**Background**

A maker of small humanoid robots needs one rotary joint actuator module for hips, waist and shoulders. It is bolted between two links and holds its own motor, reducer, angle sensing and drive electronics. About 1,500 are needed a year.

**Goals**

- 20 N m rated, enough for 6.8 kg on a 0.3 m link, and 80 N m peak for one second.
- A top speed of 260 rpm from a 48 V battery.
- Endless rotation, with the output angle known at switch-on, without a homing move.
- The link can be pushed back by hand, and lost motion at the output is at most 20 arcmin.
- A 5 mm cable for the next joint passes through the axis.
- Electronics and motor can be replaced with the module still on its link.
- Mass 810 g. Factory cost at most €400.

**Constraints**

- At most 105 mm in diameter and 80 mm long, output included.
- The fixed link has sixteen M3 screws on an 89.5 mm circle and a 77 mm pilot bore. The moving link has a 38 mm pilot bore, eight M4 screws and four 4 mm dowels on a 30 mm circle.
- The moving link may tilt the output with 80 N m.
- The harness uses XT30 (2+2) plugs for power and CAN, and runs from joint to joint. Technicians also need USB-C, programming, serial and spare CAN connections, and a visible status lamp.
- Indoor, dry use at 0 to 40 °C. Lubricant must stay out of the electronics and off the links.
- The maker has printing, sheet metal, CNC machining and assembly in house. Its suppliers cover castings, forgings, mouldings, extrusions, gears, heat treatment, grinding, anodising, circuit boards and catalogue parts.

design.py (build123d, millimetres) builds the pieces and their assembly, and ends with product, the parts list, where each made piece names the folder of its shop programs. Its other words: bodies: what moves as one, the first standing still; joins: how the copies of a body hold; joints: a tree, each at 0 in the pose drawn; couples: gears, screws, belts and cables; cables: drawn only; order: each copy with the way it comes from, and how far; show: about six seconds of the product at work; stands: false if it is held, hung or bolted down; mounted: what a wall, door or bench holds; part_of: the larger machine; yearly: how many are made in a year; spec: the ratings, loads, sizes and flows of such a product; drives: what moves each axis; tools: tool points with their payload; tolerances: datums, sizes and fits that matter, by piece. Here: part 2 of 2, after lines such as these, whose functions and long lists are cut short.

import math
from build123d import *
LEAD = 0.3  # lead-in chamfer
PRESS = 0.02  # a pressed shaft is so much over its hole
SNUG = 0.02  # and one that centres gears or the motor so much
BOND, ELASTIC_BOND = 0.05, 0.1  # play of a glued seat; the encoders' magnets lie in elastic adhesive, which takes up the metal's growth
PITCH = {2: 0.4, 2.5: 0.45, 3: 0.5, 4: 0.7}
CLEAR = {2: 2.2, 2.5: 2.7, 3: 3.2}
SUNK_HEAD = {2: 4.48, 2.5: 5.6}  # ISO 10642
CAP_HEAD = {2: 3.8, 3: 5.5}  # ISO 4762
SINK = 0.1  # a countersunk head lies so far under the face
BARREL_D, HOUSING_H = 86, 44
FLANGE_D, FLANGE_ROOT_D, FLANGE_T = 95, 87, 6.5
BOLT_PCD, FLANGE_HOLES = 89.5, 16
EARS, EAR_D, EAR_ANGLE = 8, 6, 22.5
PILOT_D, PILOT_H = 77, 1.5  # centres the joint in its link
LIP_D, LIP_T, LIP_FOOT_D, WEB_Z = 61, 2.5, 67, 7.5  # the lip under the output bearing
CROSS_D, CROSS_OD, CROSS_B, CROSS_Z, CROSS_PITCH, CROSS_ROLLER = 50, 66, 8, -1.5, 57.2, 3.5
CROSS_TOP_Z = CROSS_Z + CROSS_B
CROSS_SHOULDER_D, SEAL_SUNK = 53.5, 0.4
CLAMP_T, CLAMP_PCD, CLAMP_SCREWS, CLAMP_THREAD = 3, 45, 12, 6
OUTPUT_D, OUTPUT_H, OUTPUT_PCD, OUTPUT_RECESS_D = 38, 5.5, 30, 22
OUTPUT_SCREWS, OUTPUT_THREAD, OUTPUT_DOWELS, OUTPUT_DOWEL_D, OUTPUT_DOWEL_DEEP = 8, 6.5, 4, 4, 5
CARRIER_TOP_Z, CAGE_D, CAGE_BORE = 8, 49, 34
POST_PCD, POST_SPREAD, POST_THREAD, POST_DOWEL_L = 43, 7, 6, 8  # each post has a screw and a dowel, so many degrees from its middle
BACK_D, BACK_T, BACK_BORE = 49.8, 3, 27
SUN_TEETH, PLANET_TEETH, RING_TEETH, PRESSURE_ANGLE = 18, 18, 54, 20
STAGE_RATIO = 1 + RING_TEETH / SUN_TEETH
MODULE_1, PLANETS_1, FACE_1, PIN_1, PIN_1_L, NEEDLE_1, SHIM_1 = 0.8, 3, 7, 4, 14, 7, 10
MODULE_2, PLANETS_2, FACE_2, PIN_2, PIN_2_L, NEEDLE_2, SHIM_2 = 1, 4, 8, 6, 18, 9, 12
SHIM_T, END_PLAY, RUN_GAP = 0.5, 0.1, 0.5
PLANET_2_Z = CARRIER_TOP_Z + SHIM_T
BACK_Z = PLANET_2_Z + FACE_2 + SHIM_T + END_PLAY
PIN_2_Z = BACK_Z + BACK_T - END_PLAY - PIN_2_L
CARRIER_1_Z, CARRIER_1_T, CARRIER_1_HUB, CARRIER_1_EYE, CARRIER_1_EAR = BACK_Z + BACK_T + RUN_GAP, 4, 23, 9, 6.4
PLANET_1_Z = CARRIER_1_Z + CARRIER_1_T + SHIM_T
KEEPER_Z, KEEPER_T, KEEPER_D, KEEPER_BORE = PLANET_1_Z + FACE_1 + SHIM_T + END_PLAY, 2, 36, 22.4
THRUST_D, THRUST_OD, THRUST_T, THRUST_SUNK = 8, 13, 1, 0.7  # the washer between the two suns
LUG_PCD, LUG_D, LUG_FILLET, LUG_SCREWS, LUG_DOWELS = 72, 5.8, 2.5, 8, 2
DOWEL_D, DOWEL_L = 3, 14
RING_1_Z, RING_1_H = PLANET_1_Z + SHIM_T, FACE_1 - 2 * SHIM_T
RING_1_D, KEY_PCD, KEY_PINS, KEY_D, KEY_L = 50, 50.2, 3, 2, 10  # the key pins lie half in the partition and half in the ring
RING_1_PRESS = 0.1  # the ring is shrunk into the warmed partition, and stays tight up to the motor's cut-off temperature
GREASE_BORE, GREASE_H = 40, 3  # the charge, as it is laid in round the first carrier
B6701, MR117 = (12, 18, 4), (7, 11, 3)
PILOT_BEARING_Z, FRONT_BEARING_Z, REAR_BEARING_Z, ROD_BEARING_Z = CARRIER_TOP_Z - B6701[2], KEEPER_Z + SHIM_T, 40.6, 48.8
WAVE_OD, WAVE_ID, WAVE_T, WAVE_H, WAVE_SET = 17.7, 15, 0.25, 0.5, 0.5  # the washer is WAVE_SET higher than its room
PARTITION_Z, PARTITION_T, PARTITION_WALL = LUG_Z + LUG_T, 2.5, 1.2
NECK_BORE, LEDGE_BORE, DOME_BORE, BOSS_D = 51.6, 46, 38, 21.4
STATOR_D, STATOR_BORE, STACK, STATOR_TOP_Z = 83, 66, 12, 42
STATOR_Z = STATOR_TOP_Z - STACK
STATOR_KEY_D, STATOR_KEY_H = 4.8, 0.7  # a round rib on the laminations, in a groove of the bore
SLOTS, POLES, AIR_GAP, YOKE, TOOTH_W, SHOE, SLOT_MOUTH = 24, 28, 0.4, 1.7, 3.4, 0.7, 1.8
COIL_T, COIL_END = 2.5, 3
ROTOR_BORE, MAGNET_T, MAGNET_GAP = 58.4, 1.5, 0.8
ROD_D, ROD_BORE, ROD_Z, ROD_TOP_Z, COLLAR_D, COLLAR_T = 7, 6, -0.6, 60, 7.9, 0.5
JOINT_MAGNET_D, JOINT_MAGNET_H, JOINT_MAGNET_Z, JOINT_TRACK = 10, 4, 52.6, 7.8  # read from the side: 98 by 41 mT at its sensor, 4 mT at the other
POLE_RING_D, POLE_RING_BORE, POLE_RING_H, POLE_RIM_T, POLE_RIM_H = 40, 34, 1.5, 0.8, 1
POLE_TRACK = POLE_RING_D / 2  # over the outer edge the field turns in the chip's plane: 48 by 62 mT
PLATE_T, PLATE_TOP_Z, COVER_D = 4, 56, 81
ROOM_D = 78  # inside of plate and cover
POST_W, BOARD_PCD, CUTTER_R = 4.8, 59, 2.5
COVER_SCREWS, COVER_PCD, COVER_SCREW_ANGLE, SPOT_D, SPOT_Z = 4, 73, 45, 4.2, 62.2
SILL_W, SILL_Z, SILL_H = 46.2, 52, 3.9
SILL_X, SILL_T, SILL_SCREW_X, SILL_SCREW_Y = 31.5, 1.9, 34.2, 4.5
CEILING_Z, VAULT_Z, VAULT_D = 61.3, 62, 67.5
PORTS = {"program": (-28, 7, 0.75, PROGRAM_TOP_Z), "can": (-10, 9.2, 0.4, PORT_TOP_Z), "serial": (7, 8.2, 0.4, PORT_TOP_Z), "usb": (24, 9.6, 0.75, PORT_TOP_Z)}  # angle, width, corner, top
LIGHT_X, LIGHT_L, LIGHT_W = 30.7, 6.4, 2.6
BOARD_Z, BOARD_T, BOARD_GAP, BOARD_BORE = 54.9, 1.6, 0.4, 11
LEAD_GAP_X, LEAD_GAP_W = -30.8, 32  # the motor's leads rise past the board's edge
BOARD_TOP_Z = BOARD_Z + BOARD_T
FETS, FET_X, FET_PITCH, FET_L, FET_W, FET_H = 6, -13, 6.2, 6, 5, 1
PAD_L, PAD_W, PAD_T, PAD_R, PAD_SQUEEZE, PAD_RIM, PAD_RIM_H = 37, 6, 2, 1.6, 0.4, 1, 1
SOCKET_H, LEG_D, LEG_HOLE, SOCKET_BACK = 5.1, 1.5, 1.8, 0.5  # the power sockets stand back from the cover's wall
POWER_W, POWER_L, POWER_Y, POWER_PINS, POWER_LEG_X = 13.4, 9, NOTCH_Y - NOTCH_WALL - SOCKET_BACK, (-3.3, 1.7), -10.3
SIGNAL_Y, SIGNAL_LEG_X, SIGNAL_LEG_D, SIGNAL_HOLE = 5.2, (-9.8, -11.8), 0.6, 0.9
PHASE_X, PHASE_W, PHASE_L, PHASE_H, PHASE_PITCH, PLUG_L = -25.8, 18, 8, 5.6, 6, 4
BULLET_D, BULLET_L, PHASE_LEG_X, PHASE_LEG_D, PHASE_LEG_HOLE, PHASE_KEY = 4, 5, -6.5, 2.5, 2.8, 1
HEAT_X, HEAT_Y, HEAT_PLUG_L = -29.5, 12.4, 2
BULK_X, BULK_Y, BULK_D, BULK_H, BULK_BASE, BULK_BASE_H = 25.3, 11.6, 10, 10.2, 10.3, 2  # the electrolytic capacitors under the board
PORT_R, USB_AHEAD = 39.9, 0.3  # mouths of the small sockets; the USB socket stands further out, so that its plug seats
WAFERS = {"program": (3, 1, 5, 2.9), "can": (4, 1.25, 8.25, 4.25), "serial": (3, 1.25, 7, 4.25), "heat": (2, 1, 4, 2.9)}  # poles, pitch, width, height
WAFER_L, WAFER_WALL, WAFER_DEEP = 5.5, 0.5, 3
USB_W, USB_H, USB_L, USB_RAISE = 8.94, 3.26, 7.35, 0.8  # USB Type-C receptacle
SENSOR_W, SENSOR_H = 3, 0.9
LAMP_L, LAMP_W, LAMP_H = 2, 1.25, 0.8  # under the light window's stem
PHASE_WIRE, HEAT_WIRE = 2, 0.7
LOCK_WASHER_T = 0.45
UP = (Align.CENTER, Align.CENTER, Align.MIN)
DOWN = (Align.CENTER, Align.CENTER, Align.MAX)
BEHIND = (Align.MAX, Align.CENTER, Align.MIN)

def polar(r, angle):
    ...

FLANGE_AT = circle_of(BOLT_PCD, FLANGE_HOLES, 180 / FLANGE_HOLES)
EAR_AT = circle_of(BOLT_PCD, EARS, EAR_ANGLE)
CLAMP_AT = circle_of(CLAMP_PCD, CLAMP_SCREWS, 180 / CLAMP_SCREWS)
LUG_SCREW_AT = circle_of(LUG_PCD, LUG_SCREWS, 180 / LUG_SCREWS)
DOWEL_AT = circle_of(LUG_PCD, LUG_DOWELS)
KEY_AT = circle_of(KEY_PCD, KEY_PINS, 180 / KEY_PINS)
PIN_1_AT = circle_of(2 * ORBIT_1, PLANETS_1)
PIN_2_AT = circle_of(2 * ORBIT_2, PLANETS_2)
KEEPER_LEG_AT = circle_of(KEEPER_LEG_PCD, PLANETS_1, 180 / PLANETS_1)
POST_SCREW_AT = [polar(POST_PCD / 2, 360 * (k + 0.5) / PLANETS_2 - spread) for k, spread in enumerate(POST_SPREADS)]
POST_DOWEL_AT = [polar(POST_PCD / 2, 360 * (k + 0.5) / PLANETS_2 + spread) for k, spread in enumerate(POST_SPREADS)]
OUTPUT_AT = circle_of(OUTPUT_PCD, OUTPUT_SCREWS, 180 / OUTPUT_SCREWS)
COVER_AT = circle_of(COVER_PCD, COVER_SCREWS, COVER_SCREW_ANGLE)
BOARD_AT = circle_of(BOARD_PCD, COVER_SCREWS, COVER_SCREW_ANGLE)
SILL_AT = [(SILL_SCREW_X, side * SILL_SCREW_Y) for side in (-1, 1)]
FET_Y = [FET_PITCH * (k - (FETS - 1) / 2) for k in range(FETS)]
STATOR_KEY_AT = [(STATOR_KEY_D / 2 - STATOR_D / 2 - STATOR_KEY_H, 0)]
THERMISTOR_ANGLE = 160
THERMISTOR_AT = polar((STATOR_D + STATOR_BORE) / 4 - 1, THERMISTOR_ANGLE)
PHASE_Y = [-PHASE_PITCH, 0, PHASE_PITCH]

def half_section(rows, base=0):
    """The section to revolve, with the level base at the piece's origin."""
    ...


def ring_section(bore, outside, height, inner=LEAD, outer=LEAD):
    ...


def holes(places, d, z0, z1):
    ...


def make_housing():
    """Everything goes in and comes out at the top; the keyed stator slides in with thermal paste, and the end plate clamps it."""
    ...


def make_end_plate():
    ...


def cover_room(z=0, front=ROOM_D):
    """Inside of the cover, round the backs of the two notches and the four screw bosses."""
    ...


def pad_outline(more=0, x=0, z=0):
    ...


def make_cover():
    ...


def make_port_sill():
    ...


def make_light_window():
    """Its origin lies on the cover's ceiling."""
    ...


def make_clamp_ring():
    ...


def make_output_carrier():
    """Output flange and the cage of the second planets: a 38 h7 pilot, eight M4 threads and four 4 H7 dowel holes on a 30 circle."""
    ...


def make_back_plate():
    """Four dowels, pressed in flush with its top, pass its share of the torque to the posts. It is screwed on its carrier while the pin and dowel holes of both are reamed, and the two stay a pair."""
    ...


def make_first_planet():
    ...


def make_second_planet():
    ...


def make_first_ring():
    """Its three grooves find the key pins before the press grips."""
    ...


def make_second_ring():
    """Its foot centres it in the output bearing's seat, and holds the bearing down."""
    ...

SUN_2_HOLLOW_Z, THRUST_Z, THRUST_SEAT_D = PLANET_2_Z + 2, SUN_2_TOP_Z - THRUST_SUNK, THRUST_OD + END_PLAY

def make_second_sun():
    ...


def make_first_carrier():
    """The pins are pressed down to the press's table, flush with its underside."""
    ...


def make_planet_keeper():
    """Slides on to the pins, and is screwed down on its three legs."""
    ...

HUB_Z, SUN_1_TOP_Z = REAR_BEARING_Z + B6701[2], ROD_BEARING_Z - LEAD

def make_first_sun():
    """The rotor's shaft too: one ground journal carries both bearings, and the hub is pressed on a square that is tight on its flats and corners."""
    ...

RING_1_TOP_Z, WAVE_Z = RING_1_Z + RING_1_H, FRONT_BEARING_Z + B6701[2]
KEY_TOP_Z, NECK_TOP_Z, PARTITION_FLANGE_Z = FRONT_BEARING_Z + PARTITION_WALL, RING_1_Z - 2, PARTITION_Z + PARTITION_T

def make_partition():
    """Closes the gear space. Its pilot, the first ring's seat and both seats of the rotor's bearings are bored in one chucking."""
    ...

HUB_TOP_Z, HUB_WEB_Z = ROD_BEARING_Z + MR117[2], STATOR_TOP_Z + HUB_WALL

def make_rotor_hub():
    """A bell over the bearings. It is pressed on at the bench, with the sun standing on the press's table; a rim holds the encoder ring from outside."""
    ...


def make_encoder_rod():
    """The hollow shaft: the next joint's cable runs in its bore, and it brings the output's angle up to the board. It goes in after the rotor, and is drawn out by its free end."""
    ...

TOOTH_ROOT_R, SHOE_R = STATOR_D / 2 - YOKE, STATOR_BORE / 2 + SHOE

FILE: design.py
def make_stator():
    with BuildPart() as stator:
        with BuildSketch():
            Circle(SHOE_R)
            with PolarLocations(SHOE_R, SLOTS, 180 / SLOTS):
                Rectangle(4 * SHOE, SLOT_MOUTH, mode=Mode.SUBTRACT)
            with PolarLocations((SHOE_R + TOOTH_ROOT_R) / 2, SLOTS):
                Rectangle(TOOTH_ROOT_R - SHOE_R + 2 * SHOE, TOOTH_W)
            Circle(STATOR_BORE / 2, mode=Mode.SUBTRACT)
        extrude(amount=STACK)
        with BuildSketch():
            Circle((STATOR_D - SNUG) / 2)
            with Locations(*STATOR_KEY_AT):
                Circle((STATOR_KEY_D - BOND) / 2)
            Circle(TOOTH_ROOT_R, mode=Mode.SUBTRACT)
        extrude(amount=STACK)
    return stator.part


def make_winding():
    """One coil on each tooth, and the ring of wire that joins them."""
    inner, outer = SHOE_R + 0.1, TOOTH_ROOT_R - 0.4
    with BuildPart() as coil:
        with BuildSketch(Plane.YZ.offset(inner)):
            with Locations((0, STACK / 2)):
                RectangleRounded(TOOTH_W + 2 * COIL_T, STACK + 2 * COIL_END, COIL_END)
                Rectangle(TOOTH_W, STACK, mode=Mode.SUBTRACT)
        extrude(amount=outer - inner)
    with BuildPart() as winding:
        with PolarLocations(0, SLOTS):
            add(coil.part)
        revolve(half_section([(2 * inner + 2, STACK + 1), (2 * outer - 1, STACK + 1), (2 * outer - 1, STACK + COIL_END), (2 * inner + 2, STACK + COIL_END)]), Axis.Z)
    return winding.part


def make_rotor():
    outside = STATOR_BORE - 2 * AIR_GAP
    with BuildPart() as rotor:
        with BuildSketch():
            Circle(outside / 2)
            with PolarLocations(outside / 2, POLES):
                Rectangle(2 * MAGNET_T, MAGNET_GAP, mode=Mode.SUBTRACT)  # between the magnets
            Circle(ROTOR_BORE / 2, mode=Mode.SUBTRACT)
        extrude(amount=STACK)
    return rotor.part


def make_thermistor():
    with BuildPart() as bead:
        Box(2.4, 2.4, 1, align=UP)
    return bead.part


# ---------------------------------------------------------------- drive

POWER_LEGS = [(POWER_LEG_X, y) for y in POWER_PINS]
SIGNAL_LEGS = [(x, SIGNAL_Y) for x in SIGNAL_LEG_X]
PHASE_LEGS = [(PHASE_LEG_X, y) for y in PHASE_Y]
POWER_PLACES = [(0, side * POWER_Y, side * 90) for side in (-1, 1)]  # x, y and the way that the mouth looks
BULK_PLACES = [(BULK_X, side * BULK_Y, -side * 90) for side in (-1, 1)]  # x, y and the way that the plus pole looks
PHASE_PLACE, HEAT_PLACE = (PHASE_X, 0, 180), (HEAT_X, HEAT_Y, 180)
PORT_PLACES = {name: (*polar(PORT_R + USB_AHEAD * (name == "usb"), angle), angle) for name, (angle, *_) in PORTS.items()}


def placed(place, points):
    x, y, turn = place
    return [(x + polar(u, turn)[0] + polar(v, turn + 90)[0], y + polar(u, turn)[1] + polar(v, turn + 90)[1]) for u, v in points]


def board_outline():
    with BuildSketch(mode=Mode.PRIVATE) as outline:
        offset(cover_room(), -BOARD_GAP, kind=Kind.ARC)
        with Locations((LEAD_GAP_X, 0)):
            RectangleRounded(ROOM_D / 2, LEAD_GAP_W, CUTTER_R, align=(Align.MAX, Align.CENTER), mode=Mode.SUBTRACT)
    return outline.sketch


def make_drive_board():
    with BuildPart() as board:
        extrude(board_outline(), BOARD_T)
        holes(BOARD_AT, CLEAR[2], 0, BOARD_T)
        holes([(0, 0)], BOARD_BORE, 0, BOARD_T)
        holes([p for place in POWER_PLACES for p in placed(place, POWER_LEGS)], LEG_HOLE, 0, BOARD_T)
        holes(placed(PHASE_PLACE, PHASE_LEGS), PHASE_LEG_HOLE, 0, BOARD_T)
        holes([p for place in POWER_PLACES for p in placed(place, SIGNAL_LEGS)], SIGNAL_HOLE, 0, BOARD_T)
    return board.part


def make_thermal_pad():
    with BuildPart() as pad:
        extrude(pad_outline(), PAD_T)
    return pad.part


def make_transistor():
    with BuildPart() as chip:
        Box(FET_L, FET_W, FET_H, align=UP)
    return chip.part


def make_angle_sensor():
    with BuildPart() as chip:
        Box(SENSOR_W, SENSOR_W, SENSOR_H, align=DOWN)
    return chip.part


def make_status_lamp():
    with BuildPart() as lamp:
        Box(LAMP_W, LAMP_L, LAMP_H, align=UP)
    return lamp.part


def make_bus_capacitor():
    """A can on a square base whose corners are cut off at the plus pole."""
    with BuildPart() as can:
        Box(BULK_BASE, BULK_BASE, BULK_BASE_H, align=DOWN)
        chamfer(can.edges().filter_by(Axis.Z).group_by(Axis.X)[-1], BULK_BASE_H)
        Cylinder(BULK_D / 2, BULK_H, align=DOWN)
    return can.part


def contact(y, z, d, front, leg_x, leg_d):
    """A pin that starts at front, leaves the socket's back and turns down through the board. A socket's mouth is its origin and looks along +x."""
    with Locations(Plane((front, y, z), z_dir=(-1, 0, 0))):
        Cylinder(d / 2, front - leg_x + leg_d, align=UP)
    with Locations((leg_x, y, z)):
        Cylinder(leg_d / 2, z + BOARD_T + 0.6, align=DOWN)


def make_power_socket():
    """XT30 (2+2) pattern: two 2 mm power pins 5 apart in a keyed well, and two signal pins."""
    mid, deep = SOCKET_H / 2, 6
    with BuildPart() as socket:
        Box(POWER_L, POWER_W, SOCKET_H, align=BEHIND)
        with BuildSketch(Plane.YZ) as well:
            with Locations((sum(POWER_PINS) / 2, mid)):
                Rectangle(9.6, SOCKET_H - 1.2)
            fillet(well.vertices().group_by(Axis.X)[-1], 1.6)
            with Locations((SIGNAL_Y, mid)):
                Rectangle(1.7, SOCKET_H - 1.2)
        extrude(amount=-deep, mode=Mode.SUBTRACT)
        for y in POWER_PINS:
            contact(y, mid, 2, -0.6, POWER_LEG_X, LEG_D)
        for x, z in zip(SIGNAL_LEG_X, (mid - 1, mid + 1)):
            contact(SIGNAL_Y, z, 0.8, -1, x, SIGNAL_LEG_D)
    return socket.part


def bullets(d, length, mode=Mode.ADD):
    with Locations(*[Plane((0, y, PHASE_H / 2), z_dir=(-1, 0, 0)) for y in PHASE_Y]):
        Cylinder(d / 2, length, align=UP, mode=mode)


def phase_key(play, mode=Mode.ADD):
    with Locations((0, PHASE_PITCH / 2, PHASE_H - PHASE_KEY - play)):
        Box(BULLET_L + play, PHASE_KEY + 2 * play, PHASE_KEY + play, align=BEHIND, mode=mode)


def make_phase_socket():
    """Three sleeves for 4 mm bullets, 6 apart, and a keyway."""
    with BuildPart() as socket:
        Box(PHASE_L, PHASE_W, PHASE_H, align=BEHIND)
        bullets(BULLET_D, BULLET_L + END_PLAY, Mode.SUBTRACT)
        phase_key(END_PLAY, Mode.SUBTRACT)
        with Locations(*PHASE_LEGS):
            Cylinder(PHASE_LEG_D / 2, BOARD_T + 0.6, align=DOWN)
    return socket.part


def make_phase_plug():
    with BuildPart() as plug:
        Box(PLUG_L, PHASE_W, PHASE_H, align=(Align.MIN, Align.CENTER, Align.MIN))
        bullets(BULLET_D + PRESS, BULLET_L)
        phase_key(0)
    return plug.part


def wafer(poles, pitch, width, height):
    """A small side-entry socket with a row of blades."""
    with BuildPart() as socket:
        Box(WAFER_L, width, height, align=BEHIND)
        with Locations((0, 0, WAFER_WALL)):
            Box(WAFER_DEEP, width - 2 * WAFER_WALL, height - 2 * WAFER_WALL, align=BEHIND, mode=Mode.SUBTRACT)
        with Locations(*[(-WAFER_WALL, pitch * (k - (poles - 1) / 2), height / 2 - 0.3) for k in range(poles)]):
            Box(WAFER_DEEP, 0.3, 0.6, align=BEHIND)
    return socket.part


def make_program_socket():
    return wafer(*WAFERS["program"])


def make_can_socket():
    return wafer(*WAFERS["can"])


def make_serial_socket():
    return wafer(*WAFERS["serial"])


def make_thermistor_socket():
    return wafer(*WAFERS["heat"])


def make_thermistor_plug():
    poles, pitch, width, height = WAFERS["heat"]
    with BuildPart() as plug:
        with Locations((HEAT_PLUG_L, 0, WAFER_WALL)):
            Box(HEAT_PLUG_L + WAFER_DEEP, width - 2 * WAFER_WALL + PRESS, height - 2 * WAFER_WALL, align=BEHIND)
        with Locations(*[(0, pitch * (k - (poles - 1) / 2), height / 2 - 0.3) for k in range(poles)]):
            Box(WAFER_DEEP, 0.3, 0.6, align=BEHIND, mode=Mode.SUBTRACT)
    return plug.part


def make_usb_socket():
    """USB Type-C receptacle: an opening of 8.34 x 2.56 with its tongue."""
    mid = USB_RAISE + USB_H / 2
    with BuildPart() as socket:
        with Locations((-1, 0)):
            Box(USB_L - 1, USB_W - USB_H, mid, align=BEHIND)
        with BuildSketch(Plane.YZ):
            with Locations((0, mid)):
                SlotOverall(USB_W, USB_H)
        extrude(amount=-USB_L)
        with BuildSketch(Plane.YZ):
            with Locations((0, mid)):
                SlotOverall(8.34, 2.56)
        extrude(amount=-6.2, mode=Mode.SUBTRACT)
        with Locations((-1.5, 0, mid - 0.35)):
            Box(5, 6.69, 0.7, align=BEHIND)
    return socket.part


# ---------------------------------------------------------------- standard parts


def plain_ring(bore, outside, height, inner=0, outer=0):
    with BuildPart() as ring:
        revolve(ring_section(bore, outside, height, inner, outer), Axis.Z)
    return ring.part


def ball_bearing(bore, outside, width):
    """Inner ring, and outer ring with its balls and shields."""
    split = bore + (outside - bore) * 0.32
    return plain_ring(bore, split, width, inner=0.2), plain_ring(split + (outside - bore) * 0.045, outside, width, outer=LEAD)


def crossed_roller_bearing():
    """Inner ring, with the row of rollers as a ridge, and outer ring; the seals lie between them, a little under the faces."""
    p, h, mid, gap, seal = CROSS_PITCH, CROSS_ROLLER * 0.7, CROSS_B / 2, 0.3, CROSS_SHOULDER_D + 1
    mirrored = lambda rows: [*rows, *[(d, CROSS_B - z, *edge) for d, z, *edge in rows[-2::-1]]]
    with BuildPart() as inner:
        revolve(half_section(mirrored([(CROSS_D, 0, LEAD), (seal, 0), (seal, SEAL_SUNK), (p - gap, SEAL_SUNK), (p - gap, mid - h), (p, mid - h), (p + 2 * h, mid)])), Axis.Z)
    with BuildPart() as outer:
        revolve(half_section(mirrored([(CROSS_OD, 0, LEAD), (LIP_D - 1, 0), (LIP_D - 1, SEAL_SUNK), (p + gap, SEAL_SUNK), (p + gap, mid - h), (p + gap + 2 * h, mid)])), Axis.Z)
    return inner.part, outer.part


def needle_cage(bore, outside, width, needles):
    mid, needle = (bore + outside) / 4, (outside - bore) / 2
    with BuildPart() as cage:
        Cylinder(mid + 0.25 * needle, width - 0.2)
        Cylinder(mid - 0.25 * needle, width, mode=Mode.SUBTRACT)
        with PolarLocations(mid, needles):
            Cylinder(needle / 2 - 0.01, width - 1.6)
    return cage.part


def dowel(d, length):
    with BuildPart() as pin:
        revolve(half_section([(0, 0), (d, 0, d / 10), (d, length, d / 10), (0, length)]), Axis.Z)
    return pin.part


def screw(d, length, head, top, key):
    with BuildPart() as part:
        revolve(half_section([(0, -length), (d, -length, d / 10), *head, (0, top)]), Axis.Z)
        with BuildSketch(Plane.XY.offset(top)):
            RegularPolygon(key / 2, 6, major_radius=False)
        extrude(amount=-0.45 * d, mode=Mode.SUBTRACT)
    return part.part


def cap_screw(d, length):
    return screw(d, length, [(d, 0), (CAP_HEAD[d], 0), (CAP_HEAD[d], d, d / 12)], d, d - 0.5)


def sunk_screw(d, length):
    return screw(d, length, [(d, (d - SUNK_HEAD[d]) / 2), (SUNK_HEAD[d], 0)], 0, {2: 1.3, 2.5: 1.5}[d])


def make_wave_washer():
    wave = (WAVE_H + WAVE_SET - WAVE_T) / 2
    crest = lambda d: Edge.make_spline([(*polar(d / 2, a), wave + wave * math.cos(math.radians(3 * a))) for a in range(0, 360, 10)], periodic=True)
    with BuildPart() as washer:
        extrude(Face.make_surface_from_curves(crest(WAVE_ID), crest(WAVE_OD)), WAVE_T, (0, 0, 1))
    return washer.part


# ---------------------------------------------------------------- assembly

CLOCKING = -45
HOME = Location((0, 0, OUTPUT_H), (0, 0, CLOCKING))


def at(x=0, y=0, z=0, turn=0):
    return HOME * Location((x, y, z), (0, 0, turn))


def point(x=0, y=0, z=0):
    return [*placed((0, 0, CLOCKING), [(x, y)])[0], z + OUTPUT_H]


def way(x, y, z=0):
    return [*placed((0, 0, CLOCKING), [(x, y)])[0], z]


def on_board(place):
    return at(place[0], place[1], BOARD_TOP_Z, place[2])


def meshed(k, planets):
    """The turn that puts a planet's gaps on the teeth of sun and ring."""
    return 180 / PLANET_TEETH + 360 * k / planets * (1 + SUN_TEETH / PLANET_TEETH)


if __name__ == "__main__":
    HEAD_DOWN = Rot(180, 0, 0)
    cross_inner, cross_outer = crossed_roller_bearing()
    inner_6701, outer_6701 = ball_bearing(*B6701)
    inner_117, outer_117 = ball_bearing(*MR117)
    first_planet, second_planet, power_socket, transistor, sensor = make_first_planet(), make_second_planet(), make_power_socket(), make_transistor(), make_angle_sensor()
    bus_capacitor = make_bus_capacitor()
    cage_1, cage_2 = needle_cage(PIN_1, NEEDLE_1, FACE_1, 8), needle_cage(PIN_2, NEEDLE_2, FACE_2, 10)
    shim_1, shim_2 = plain_ring(PIN_1, SHIM_1, SHIM_T), plain_ring(PIN_2, SHIM_2, SHIM_T)
    pin_1, pin_2, key_pin = dowel(PIN_1, PIN_1_L), dowel(PIN_2, PIN_2_L), dowel(KEY_D, KEY_L)
    ring_dowel, post_dowel = dowel(DOWEL_D, DOWEL_L), dowel(DOWEL_D, POST_DOWEL_L)
    clamp_screw, post_screw, keeper_screw, sill_screw = sunk_screw(2.5, 8), sunk_screw(2.5, 8), sunk_screw(2, 8), sunk_screw(2, 5)
    ring_screw, ear_screw, board_screw, cover_screw = cap_screw(3, 10), cap_screw(3, 8), cap_screw(2, 6), cap_screw(2, 12)
    lock_washer = plain_ring(CLEAR[3], CAP_HEAD[3], LOCK_WASHER_T)
    assembly = Compound(children=[
        at() * make_housing(),  # Housing-1
        at(z=HOUSING_H) * make_end_plate(),  # End plate-1
        at(z=PLATE_TOP_Z) * make_cover(),  # Cover-1
        at(z=SILL_Z) * make_port_sill(),  # Port sill-1
        at(LIGHT_X, 0, VAULT_Z) * make_light_window(),  # Light window-1
        *[at(*p, HOUSING_H + PLATE_T) * lock_washer for p in EAR_AT],  # Lock washer
        *[at(*p, HOUSING_H + PLATE_T + LOCK_WASHER_T) * ear_screw for p in EAR_AT],  # Ear screw
        *[at(*p, SPOT_Z) * cover_screw for p in COVER_AT],  # Cover screw
        *[at(*p, SILL_Z + SILL_T - SINK) * sill_screw for p in SILL_AT],  # Sill screw
        at() * make_output_carrier(),  # Output carrier-1
        at(z=CROSS_Z) * cross_inner,  # Output bearing inner ring-1
        at(z=CROSS_Z) * cross_outer,  # Output bearing outer ring-1
        at() * make_clamp_ring(),  # Clamp ring-1
        *[at(*p, CROSS_Z - CLAMP_T + SINK) * HEAD_DOWN * clamp_screw for p in CLAMP_AT],  # Clamp screw
        *[at(*p, PIN_2_Z) * pin_2 for p in PIN_2_AT],  # Second pin
        *[at(*p, z) * shim_2 for z in (CARRIER_TOP_Z, BACK_Z - SHIM_T) for p in PIN_2_AT],  # Second thrust washer
        *[at(*p, PLANET_2_Z + END_PLAY / 2 + FACE_2 / 2) * cage_2 for p in PIN_2_AT],  # Second needle cage
        *[at(*p, PLANET_2_Z + END_PLAY / 2, meshed(k, PLANETS_2)) * second_planet for k, p in enumerate(PIN_2_AT)],  # Second planet
        at(z=BACK_Z) * make_back_plate(),  # Back plate-1
        *[at(*p, BACK_Z + BACK_T - POST_DOWEL_L) * post_dowel for p in POST_DOWEL_AT],  # Back plate dowel
        *[at(*p, BACK_Z + BACK_T - SINK) * post_screw for p in POST_SCREW_AT],  # Back plate screw
        *[at(*p, -PILOT_H) * ring_dowel for p in DOWEL_AT],  # Ring dowel
        at(z=CROSS_TOP_Z) * make_second_ring(),  # Second ring gear-1
        at(z=PILOT_BEARING_Z) * inner_6701,  # Pilot bearing inner ring-1
        at(z=PILOT_BEARING_Z) * outer_6701,  # Pilot bearing outer ring-1
        at(z=PILOT_BEARING_Z) * make_second_sun(),  # Second sun gear-1
        at(z=CARRIER_1_Z) * make_first_carrier(),  # First carrier-1
        *[at(*p, CARRIER_1_Z) * pin_1 for p in PIN_1_AT],  # First pin
        *[at(*p, z) * shim_1 for z in (PLANET_1_Z - SHIM_T, KEEPER_Z - SHIM_T) for p in PIN_1_AT],  # First thrust washer
        *[at(*p, PLANET_1_Z + END_PLAY / 2 + FACE_1 / 2) * cage_1 for p in PIN_1_AT],  # First needle cage
        *[at(*p, PLANET_1_Z + END_PLAY / 2, meshed(k, PLANETS_1)) * first_planet for k, p in enumerate(PIN_1_AT)],  # First planet
        at(z=KEEPER_Z) * make_planet_keeper(),  # Planet keeper-1
        *[at(*p, CARRIER_1_Z + SINK) * HEAD_DOWN * keeper_screw for p in KEEPER_LEG_AT],  # Keeper screw
        at(z=THRUST_Z) * plain_ring(THRUST_D, THRUST_OD, THRUST_T),  # Carrier thrust washer-1
        at(z=RING_1_Z) * make_first_ring(),  # First ring gear-1
        at(z=PARTITION_Z) * make_partition(),  # Partition-1
        at(z=NECK_TOP_Z - GREASE_H) * plain_ring(GREASE_BORE, NECK_BORE, GREASE_H),  # Grease-1
        *[at(*p, KEY_TOP_Z - KEY_L) * key_pin for p in KEY_AT],  # Key pin
        *[at(*p, PARTITION_FLANGE_Z) * ring_screw for p in LUG_SCREW_AT],  # Ring screw
        at(z=STATOR_Z) * make_stator(),  # Stator-1
        at(z=STATOR_Z) * make_winding(),  # Winding-1
        at(z=STATOR_Z) * make_rotor(),  # Rotor-1
        at(*THERMISTOR_AT, STATOR_TOP_Z + COIL_END, THERMISTOR_ANGLE) * make_thermistor(),  # Thermistor-1
        at(z=HUB_Z) * make_rotor_hub(),  # Rotor hub-1
        at(z=PLANET_1_Z) * make_first_sun(),  # First sun gear-1
        at(z=FRONT_BEARING_Z) * inner_6701,  # Front bearing inner ring-1
        at(z=FRONT_BEARING_Z) * outer_6701,  # Front bearing outer ring-1
        at(z=REAR_BEARING_Z) * inner_6701,  # Rear bearing inner ring-1
        at(z=REAR_BEARING_Z) * outer_6701,  # Rear bearing outer ring-1
        at(z=WAVE_Z - WAVE_SET / 2) * make_wave_washer(),  # Wave washer-1
        at(z=ROD_Z) * make_encoder_rod(),  # Encoder rod-1
        at(z=ROD_BEARING_Z) * inner_117,  # Rod bearing inner ring-1
        at(z=ROD_BEARING_Z) * outer_117,  # Rod bearing outer ring-1
        at(z=JOINT_MAGNET_Z) * plain_ring(ROD_D + ELASTIC_BOND, JOINT_MAGNET_D, JOINT_MAGNET_H, 0.2, 0.2),  # Output magnet-1
        at(z=HUB_TOP_Z) * plain_ring(POLE_RING_BORE, POLE_RING_D, POLE_RING_H, outer=0.2),  # Rotor encoder ring-1
        at(z=BOARD_Z) * make_drive_board(),  # Drive board-1

        *[at(*p, BOARD_TOP_Z) * board_screw for p in BOARD_AT],  # Board screw
        *[at(x, 0, BOARD_Z) * sensor for x in (JOINT_TRACK, POLE_TRACK)],  # Angle sensor
        *[at(x, y, BOARD_Z, turn) * bus_capacitor for x, y, turn in BULK_PLACES],  # Bus capacitor
        *[at(FET_X, y, BOARD_TOP_Z) * transistor for y in FET_Y],  # Transistor
        at(LIGHT_X, 0, BOARD_TOP_Z) * make_status_lamp(),  # Status lamp-1
        at(FET_X, 0, BOARD_TOP_Z + FET_H) * make_thermal_pad(),  # Thermal pad-1
        *[on_board(place) * power_socket for place in POWER_PLACES],  # Power socket
        on_board(PHASE_PLACE) * make_phase_socket(),  # Phase socket-1
        on_board(PHASE_PLACE) * make_phase_plug(),  # Phase plug-1
        on_board(HEAT_PLACE) * make_thermistor_socket(),  # Thermistor socket-1
        on_board(HEAT_PLACE) * make_thermistor_plug(),  # Thermistor plug-1
        on_board(PORT_PLACES["program"]) * make_program_socket(),  # Programming socket-1
        on_board(PORT_PLACES["can"]) * make_can_socket(),  # CAN socket-1
        on_board(PORT_PLACES["serial"]) * make_serial_socket(),  # Serial socket-1
        on_board(PORT_PLACES["usb"]) * make_usb_socket(),  # USB socket-1
    ])


def copies(name, count, first=1):
    return [f"{name}-{k}" for k in range(first, first + count)]


def rings(name):
    return [f"{name} inner ring-1", f"{name} outer ring-1"]


def made(folder, material, finish, **more):
    return {"folder": folder, "material": material, "finish": finish, **more}


def bought(name, material, finish, grams, **more):
    return {"bought": name, "material": material, "finish": finish, "grams": grams, **more}


def tapped(places, d, z0, z1):
    return [{"male": False, "d": d, "pitch": PITCH[d], "from": [*p, z0], "to": [*p, z1]} for p in places]


def hinge(name, on, moves, x=0, y=0, z=0):
    return {"name": name, "type": "hinge", "on": on, "moves": moves, "at": point(x, y, z), "axis": [0, 0, 1]}


def put(*names, come=(0, 0, 1), travel=70):
    return {"put": list(names), "from": list(come), "travel": travel}


def lead(d, finish, start, end):
    """A motor lead rises past the board's edge and turns in to its plug."""
    return {"d": d, "finish": finish, "through": [["housing", point(*start), [0, 0, 1]], ["housing", point(end[0] - 3.2 * d, end[1], end[2] - 3.2 * d), [0, 0, 1]], ["housing", point(*end), way(1, 0)]]}


AL, AL_HARD, GEAR_STEEL, RING_STEEL = "aluminium 6061-T6", "aluminium 7075-T6", "case-hardening steel 16MnCr5", "alloy steel 42CrMo4"
GREY, BLUE, BLACK = "#9b9b9d anodised aluminium", "#5f8fd6 anodised aluminium", "#2a2a2c anodised aluminium"
MOTOR = "frameless torque motor 83 x 12, stack faced to 0.05, bore 58.4, 48 V, 1.4 N m, peak 5.6 N m, 24 slots, 28 poles of N42SH, 0.2 mm laminations, 0.0875 N m/A"
CROSS = "crossed roller bearing 50 x 66 x 8, sealed on both sides, 6.17 kN"
BALL_6701, BALL_117 = "ball bearing 6701 with two light seals, 12 x 18 x 4", "ball bearing MR117 with two seals, 7 x 11 x 3"
BELOW = (0, 0, -1)
SOLDERED = [*copies("Transistor", FETS), "Status lamp-1", *copies("Power socket", 2), "Phase socket-1", "Thermistor socket-1", "Programming socket-1", "CAN socket-1", "Serial socket-1", "USB socket-1"]
SOLDERED_UNDER = [*copies("Angle sensor", 2), *copies("Bus capacitor", len(BULK_PLACES))]
PLANET_RATIO = -RING_TEETH / PLANET_TEETH

product = {
    "name": "Joint actuator",
    "yearly": 1500,
    "part_of": "humanoid robot",
    "stands": False,
    "mounted": ["Housing-1"],  # by its flange, to a link of the robot
    "pieces": {
        "Housing": made("housing", AL, GREY, threads=tapped(FLANGE_AT, 3, 0, FLANGE_T)),
        "End plate": made("end_plate", AL, BLUE),
        "Cover": made("cover", AL, BLACK),
        "Port sill": made("port_sill", AL, BLACK),
        "Light window": made("light_window", "PC", "white plastic"),
        "Output carrier": made("output_carrier", AL_HARD, GREY, threads=tapped(OUTPUT_AT, 4, -OUTPUT_H, OUTPUT_THREAD - OUTPUT_H)),
        "Clamp ring": made("clamp_ring", AL, GREY),
        "Back plate": made("back_plate", AL_HARD, "aluminium"),
        "Second planet": made("second_planet", GEAR_STEEL, "steel"),
        "Second ring gear": made("second_ring", RING_STEEL, "steel"),
        "Second sun gear": made("second_sun", GEAR_STEEL, "steel"),
        "First carrier": made("first_carrier", RING_STEEL, "steel"),
        "First planet": made("first_planet", GEAR_STEEL, "steel"),
        "Planet keeper": made("planet_keeper", AL_HARD, "aluminium"),
        "First ring gear": made("first_ring", RING_STEEL, "steel"),
        "First sun gear": made("first_sun", GEAR_STEEL, "steel"),
        "Partition": made("partition", AL, "aluminium"),
        "Rotor hub": made("rotor_hub", AL_HARD, "aluminium"),
        "Encoder rod": made("encoder_rod", "stainless steel 303", "stainless steel"),
        "Drive board": made("drive_board", "FR4", "green"),
        "Thermal pad": made("thermal_pad", "silicone", "#8fb4c8 rubber"),
        "Stator": bought(MOTOR, "laminated silicon steel", "steel", 92),
        "Winding": bought(MOTOR, "enamelled copper wire", "copper", 76),
        "Rotor": bought(MOTOR, "steel ring with neodymium magnets", "nickel", 58),
        "Thermistor": bought("NTC thermistor 10 k, 150 C", "epoxy", "black plastic", 0.05),
        "Output bearing inner ring": bought(CROSS, "bearing steel", "ground steel", 42),
        "Output bearing outer ring": bought(CROSS, "bearing steel", "ground steel", 42),
        **{f"{name} bearing {ring} ring": bought(kind, "bearing steel", "ground steel", grams / 2)
           for name, kind, grams in (("Pilot", BALL_6701, 3), ("Front", BALL_6701, 3), ("Rear", BALL_6701, 3), ("Rod", BALL_117, 0.8)) for ring in ("inner", "outer")},
        "First needle cage": bought("needle roller and cage assembly K4x7x7", "bearing steel 100Cr6", "bright steel", 0.6),
        "Second needle cage": bought("needle roller and cage assembly K6x9x8", "bearing steel 100Cr6", "bright steel", 0.8),
        "First pin": bought("hardened dowel pin 4 m6 x 14, steel, ISO 8734", "hardened steel, 60 HRC", "ground steel", 1.37),
        "Second pin": bought("hardened dowel pin 6 m6 x 18, steel, ISO 8734", "hardened steel, 60 HRC", "ground steel", 3.95),
        "Ring dowel": bought("hardened dowel pin 3 m6 x 14, steel, ISO 8734", "hardened steel, 60 HRC", "ground steel", 0.77),
        "Back plate dowel": bought("hardened dowel pin 3 m6 x 8, steel, ISO 8734", "hardened steel, 60 HRC", "ground steel", 0.44),
        "Key pin": {"bought": "ISO2338 2x10"},
        "First thrust washer": bought("hardened thrust washer 4 x 10 x 0.5, polished", "hardened spring steel, 58 HRC", "bright steel", 0.26),
        "Second thrust washer": bought("hardened thrust washer 6 x 12 x 0.5, polished", "hardened spring steel, 58 HRC", "bright steel", 0.33),
        "Carrier thrust washer": bought("plain thrust washer 8 x 13 x 1, bearing polymer, 200 C", "PEEK with PTFE", "black plastic", 0.12),
        "Wave washer": bought("wave spring washer for an 18 mm bearing, 17.7 x 15 x 0.25, 1 high, 20 N at 0.5", "spring steel", "bright steel", 0.14, flexible=True),
        "Grease": bought("synthetic EP gear grease, PAO and lithium complex, NLGI 1, -40 to 150 C", "grease", "#c9a24a rubber", 2.3),
        "Output magnet": bought("ring magnet 10 x 7.1 x 4, magnetised across, neodymium N42SH", "neodymium magnet", "nickel", 1.17),
        "Rotor encoder ring": bought("encoder ring magnet 40 x 34 x 1.5, 28 poles on its face, plastic-bonded neodymium, 150 C", "bonded neodymium magnet", "black plastic", 3),
        "Angle sensor": bought("magnetic angle sensor MA732, filter set to 0.5 ms, 60,000 rpm, QFN 3 x 3", "epoxy", "black plastic", 0.03),
        "Bus capacitor": bought("aluminium electrolytic capacitor 47 uF, 80 V, 125 C, 10 x 10.2", "aluminium", "aluminium", 1.2),
        "Transistor": bought("MOSFET BSC035N10NS5, 100 V, 100 A, 5 x 6", "epoxy and copper", "black plastic", 0.1),
        "Status lamp": bought("LED 0805, green, 2 x 1.25 x 0.8", "epoxy", "white plastic", 0.01),
        "Power socket": bought("power and CAN socket XT30 (2+2), angled, 15 A, 30 A peak", "PA6 with brass pins", "#77726a plastic", 1.4),
        "Phase socket": bought("motor connector for 4 mm bullets, 3 poles, keyed, angled socket, 40 A, 80 A peak", "PA66 with gilt copper sleeves", "yellow plastic", 2.4),
        "Phase plug": bought("motor connector with 4 mm bullets, 3 poles, keyed, cable plug, 40 A, 80 A peak", "PA66 with gilt copper pins", "yellow plastic", 2.2),
        "Thermistor socket": bought("wire-to-board socket, 2 poles, 1 mm pitch, side entry", "PA6", "#d8d4c8 plastic", 0.06),
        "Thermistor plug": bought("wire-to-board plug, 2 poles, 1 mm pitch", "PA6", "#d8d4c8 plastic", 0.03),
        "Programming socket": bought("wire-to-board socket, 3 poles, 1 mm pitch, side entry", "PA6", "#b9b09c plastic", 0.08),
        "CAN socket": bought("wire-to-board socket, 4 poles, 1.25 mm pitch, side entry", "PA6", "#a9a9a9 plastic", 0.2),
        "Serial socket": bought("wire-to-board socket, 3 poles, 1.25 mm pitch, side entry", "PA6", "#a9a9a9 plastic", 0.17),
        "USB socket": bought("USB Type-C receptacle, 16 pins, raised 0.8", "stainless steel", "stainless steel", 0.6),
        "Lock washer": bought("serrated safety washer M3, 3.2 x 5.5 x 0.45", "spring steel", "blackened steel", 0.05),
        "Ear screw": {"bought": "ISO4762 M3x8", "finish": "blackened steel"},
        "Cover screw": {"bought": "ISO4762 M2x12", "finish": "blackened steel"},
        "Board screw": {"bought": "ISO4762 M2x6", "finish": "blackened steel"},
        "Ring screw": {"bought": "ISO4762 M3x10", "finish": "blackened steel"},
        "Sill screw": {"bought": "ISO10642 M2x5", "finish": "blackened steel"},
        "Keeper screw": {"bought": "ISO10642 M2x8", "finish": "blackened steel"},
        "Clamp screw": {"bought": "ISO10642 M2.5x8", "finish": "blackened steel"},
        "Back plate screw": {"bought": "ISO10642 M2.5x8", "finish": "blackened steel"},
    },
    # Needle cages and thrust washers run loose, and are counted with their carriers; the inner rings of the pilot and rod bearings are slip fits that turn with their shafts
    "bodies": {
        "housing": ["Housing-1"],
        "output": ["Output carrier-1", "Output bearing inner ring-1", "Clamp ring-1", *copies("Clamp screw", CLAMP_SCREWS), *copies("Second pin", PLANETS_2),
                   *copies("Second thrust washer", 2 * PLANETS_2), *copies("Second needle cage", PLANETS_2), "Back plate-1", *copies("Back plate screw", PLANETS_2),
                   *copies("Back plate dowel", PLANETS_2), "Pilot bearing outer ring-1", "Encoder rod-1", "Rod bearing inner ring-1", "Output magnet-1"],
        "first carrier": ["First carrier-1", "Second sun gear-1", "Pilot bearing inner ring-1", *copies("First pin", PLANETS_1), *copies("First thrust washer", 2 * PLANETS_1),
                          *copies("First needle cage", PLANETS_1), "Planet keeper-1", *copies("Keeper screw", PLANETS_1), "Carrier thrust washer-1"],
        "rotor": ["Rotor hub-1", "Rotor-1", "First sun gear-1", "Front bearing inner ring-1", "Rear bearing inner ring-1", "Rod bearing outer ring-1", "Rotor encoder ring-1"],
        **{f"second planet {k}": [f"Second planet-{k}"] for k in range(1, PLANETS_2 + 1)},
        **{f"first planet {k}": [f"First planet-{k}"] for k in range(1, PLANETS_1 + 1)},
    },
    "joins": [
        *[[pin, "Output carrier-1", "press"] for pin in copies("Second pin", PLANETS_2)],
        *[[pin, plate, "press"] for pin in copies("Back plate dowel", PLANETS_2) for plate in ("Back plate-1", "Output carrier-1")],
        *[[pin, "First carrier-1", "press"] for pin in copies("First pin", PLANETS_1)],
        *[[pin, "Housing-1", "press"] for pin in copies("Ring dowel", LUG_DOWELS)],
        *[[pin, "Partition-1", "press"] for pin in copies("Key pin", KEY_PINS)],
        ["First ring gear-1", "Partition-1", "press"],
        ["Second sun gear-1", "First carrier-1", "press"],
        ["First sun gear-1", "Rotor hub-1", "press"],
        ["Encoder rod-1", "Output carrier-1", "press"],
        ["Pilot bearing outer ring-1", "Output carrier-1", "press"],
        ["Front bearing inner ring-1", "First sun gear-1", "press"],
        ["Rear bearing inner ring-1", "First sun gear-1", "press"],
        ["Rod bearing outer ring-1", "Rotor hub-1", "press"],
        ["Rotor-1", "Rotor hub-1", "glue"],
        ["Thermistor-1", "Winding-1", "glue"],
        ["Output magnet-1", "Encoder rod-1", "glue"],
        ["Rotor encoder ring-1", "Rotor hub-1", "glue"],
        ["Light window-1", "Cover-1", "glue"],
        *[[part, "Drive board-1", "solder"] for part in SOLDERED + SOLDERED_UNDER],
        ["Phase plug-1", "Phase socket-1", "press"],  # its sprung contacts hold it, and it pulls out by hand
        ["Thermistor plug-1", "Thermistor socket-1", "press"],  # a friction latch holds it, and it pulls out by hand
    ],
    "joints": [
        hinge("output", "housing", "output", z=CROSS_Z + CROSS_B / 2),
        hinge("first carrier", "housing", "first carrier", z=CARRIER_TOP_Z),
        hinge("rotor", "housing", "rotor", z=WAVE_Z),
        *[hinge(f"second planet {k}", "output", f"second planet {k}", *p, PLANET_2_Z + FACE_2 / 2) for k, p in enumerate(PIN_2_AT, 1)],
        *[hinge(f"first planet {k}", "first carrier", f"first planet {k}", *p, PLANET_1_Z + FACE_1 / 2) for k, p in enumerate(PIN_1_AT, 1)],
    ],
    "couples": [
        *[{"follows": f"second planet {k}", "drive": "output", "ratio": PLANET_RATIO, "between": [f"Second planet-{k}", "Second ring gear-1"]} for k in range(1, PLANETS_2 + 1)],
        {"follows": "first carrier", "drive": "output", "ratio": STAGE_RATIO, "between": ["Second sun gear-1", "Second planet-1"]},
        *[{"follows": f"first planet {k}", "drive": "first carrier", "ratio": PLANET_RATIO, "between": [f"First planet-{k}", "First ring gear-1"]} for k in range(1, PLANETS_1 + 1)],
        {"follows": "rotor", "drive": "first carrier", "ratio": STAGE_RATIO, "between": ["First sun gear-1", "First planet-1"]},
    ],
    # 16 x 1.4 N m and 16 x 5.6 N m at 90 % through gears, bearings and seals; 4,160 rpm at the rotor are 260 rpm at the output.
    # The winding loses 32 W at rated torque (13 A/mm2), which warm the bare case by 78 K in still air and less on a link; at peak torque 650 W, 22 K a second.
    "drives": [{"joint": "output", "by": ["Stator-1", "Rotor-1"], "rated": 20, "peak": 80, "speed": 1560, "brake": False}],
    "tools": [{"on": "Output carrier-1", "at": point(z=-OUTPUT_H), "payload_kg": 6.8}],  # the rated torque holds this on a link of 0.3 m, which belongs to the robot
    # Rails:  48 V from the robot's battery at either power socket (wired straight through): 13.3 A at rated torque and full speed, and the drive limits it to 30 A;
    #         12 V, 0.3 A, from a 100 V step-down converter, for the gate drivers; 3.3 V, 0.2 A, from a second one, for the logic.
    #         Electrolytic capacitors damp the inrush, a diode clamps at 87 V, and above 56 V the bridge shorts the motor, so that braking charges the bus no further.
    # Motor:  three half bridges of 100 V, 100 A transistors, to an 80 A plug and three 1.5 mm2 PTFE leads. The crest of the phase current is 16 A rated and 72 A at peak
    #         torque, saturation included. 0.17 ohm between two leads when hot; the crest of their back EMF is 44 V at 4,160 rpm.
    # Sensors: the winding's thermistor on two leads to its socket; the bridge's thermistor, both angle sensors and both shunts are on the board.
    #         The drive cuts the current back from 110 C at either thermistor, and off at 125 C.
    # USB:    both data lines pass a TVS array at the socket.
    # There is no brake, fan or stop button: the robot's fuse and contactor guard and cut the 48 V bus, and the CAN line is terminated at its ends.
    # Joints that are chained share the first socket's 15 A, 30 A peak, which the robot's controller keeps to. The harness in the hollow shaft is the robot's.
    "cables": [
        *[lead(PHASE_WIRE, colour, (PHASE_X - PLUG_L - 3.2 * PHASE_WIRE, y, STATOR_TOP_Z + COIL_END), (PHASE_X - PLUG_L, y, BOARD_TOP_Z + PHASE_H / 2))
          for y, colour in zip(PHASE_Y, ("red rubber", "yellow rubber", "black rubber"))],
        *[lead(HEAT_WIRE, "white rubber", (THERMISTOR_AT[0], THERMISTOR_AT[1] + y, STATOR_TOP_Z + COIL_END + 1), (HEAT_X - HEAT_PLUG_L, HEAT_Y + y, BOARD_TOP_Z + WAFERS["heat"][3] / 2)) for y in (-0.5, 0.5)],
    ],
    "order": [
        put("Housing-1"),
        put(*copies("Ring dowel", LUG_DOWELS), come=BELOW),
        {"group": "output", "steps": [
            put("Output carrier-1"),
            put(*copies("Second pin", PLANETS_2)),
            put(*rings("Pilot bearing")),
            put(*rings("Output bearing"), come=BELOW),
            put("Clamp ring-1", come=BELOW),
            put(*copies("Clamp screw", CLAMP_SCREWS), come=BELOW)]},
        put("@output"),
        put("Second ring gear-1"),
        put(*copies("Second thrust washer", PLANETS_2)),
        put(*copies("Second needle cage", PLANETS_2)),
        *[put(gear) for gear in copies("Second planet", PLANETS_2)],  # one by one, each turned into mesh in the open
        put(*copies("Second thrust washer", PLANETS_2, PLANETS_2 + 1)),
        put("Back plate-1"),  # the one that was reamed with this carrier; the planets' pins locate it
        put(*copies("Back plate screw", PLANETS_2)),
        put(*copies("Back plate dowel", PLANETS_2)),  # one by one through both pieces, with the output face on the press's table
        {"group": "partition", "steps": [
            put("Partition-1"),
            put(*copies("Key pin", KEY_PINS)),
            put("First ring gear-1", come=BELOW),
            {"group": "shaft", "steps": [put("First sun gear-1"), put(*rings("Front bearing")), put("Wave washer-1")]},
            put("@shaft", come=BELOW),
            put(*rings("Rear bearing")),
            {"group": "hub", "steps": [put("Rotor hub-1"), put(*rings("Rod bearing")), put("Rotor-1", come=BELOW), put("Rotor encoder ring-1")]},
            put("@hub"),
            put("Planet keeper-1", come=BELOW),  # from here on the cup lies open side up
            put(*copies("First thrust washer", PLANETS_1, PLANETS_1 + 1), come=BELOW),
            *[put(gear, come=BELOW) for gear in copies("First planet", PLANETS_1)],
            put(*copies("First needle cage", PLANETS_1), come=BELOW),
            put(*copies("First thrust washer", PLANETS_1), come=BELOW),
            {"group": "first carrier", "steps": [
                put("First carrier-1"),
                put(*copies("First pin", PLANETS_1)),
                put("Second sun gear-1", come=BELOW),
                put("Carrier thrust washer-1")]},
            put("@first carrier", come=BELOW),
            put(*copies("Keeper screw", PLANETS_1), come=BELOW),
            put("Grease-1", come=BELOW)]},  # a metered bead; the cages and teeth are smeared from it
        put("@partition"),  # on a mandrel through both suns; turning the rotor finds the last mesh
        put(*copies("Ring screw", LUG_SCREWS)),
        {"group": "stator", "steps": [put("Stator-1", "Winding-1"), put("Thermistor-1")]},
        put("@stator"),  # the housing's bore guides it before it reaches the magnets
        {"group": "hollow shaft", "steps": [put("Encoder rod-1"), put("Output magnet-1")]},
        put("@hollow shaft"),
        put("End plate-1"),
        put(*copies("Lock washer", EARS)),
        put(*copies("Ear screw", EARS)),
        put("Port sill-1"),
        put(*copies("Sill screw", len(SILL_AT))),
        {"group": "drive", "steps": [put("Drive board-1"), put(*SOLDERED_UNDER, come=BELOW), put(*SOLDERED)]},
        put("@drive"),
        put(*copies("Board screw", COVER_SCREWS)),
        put("Phase plug-1", come=way(-1, 0), travel=30),
        put("Thermistor plug-1", come=way(-1, 0), travel=30),
        put("Thermal pad-1"),
        {"group": "cover", "steps": [put("Cover-1"), put("Light window-1", come=BELOW)]},
        put("@cover"),
        put(*copies("Cover screw", COVER_SCREWS)),
    ],
    "tolerances": {
        "Partition": {"features": [{"at": [RING_1_D / 2, 0, RING_1_Z + RING_1_H / 2 - PARTITION_Z], "size": "H6"}]},
        "First ring gear": {"features": [{"at": [0, 0, RING_1_H / 2], "d": RING_1_D + RING_1_PRESS, "size": "h5"}]},
        "together": [["Back plate", "Output carrier"]],  # the pin and dowel holes are drilled and reamed through both in one set-up
    },
    "show": [{"move": {"output": 90}, "seconds": 1.5}, {"move": {"output": -90}, "seconds": 2}, {"move": {"output": 360}, "seconds": 2.5, "steady": True}],
    "spec": {"grams": 810, "volts": 48, "loads": [{"joint": "output", "newton_metres": 80}],
             "mates": [["Housing-1", f"PCD {BOLT_PCD}"], ["Output carrier-1", f"PCD {OUTPUT_PCD}"]]},
}
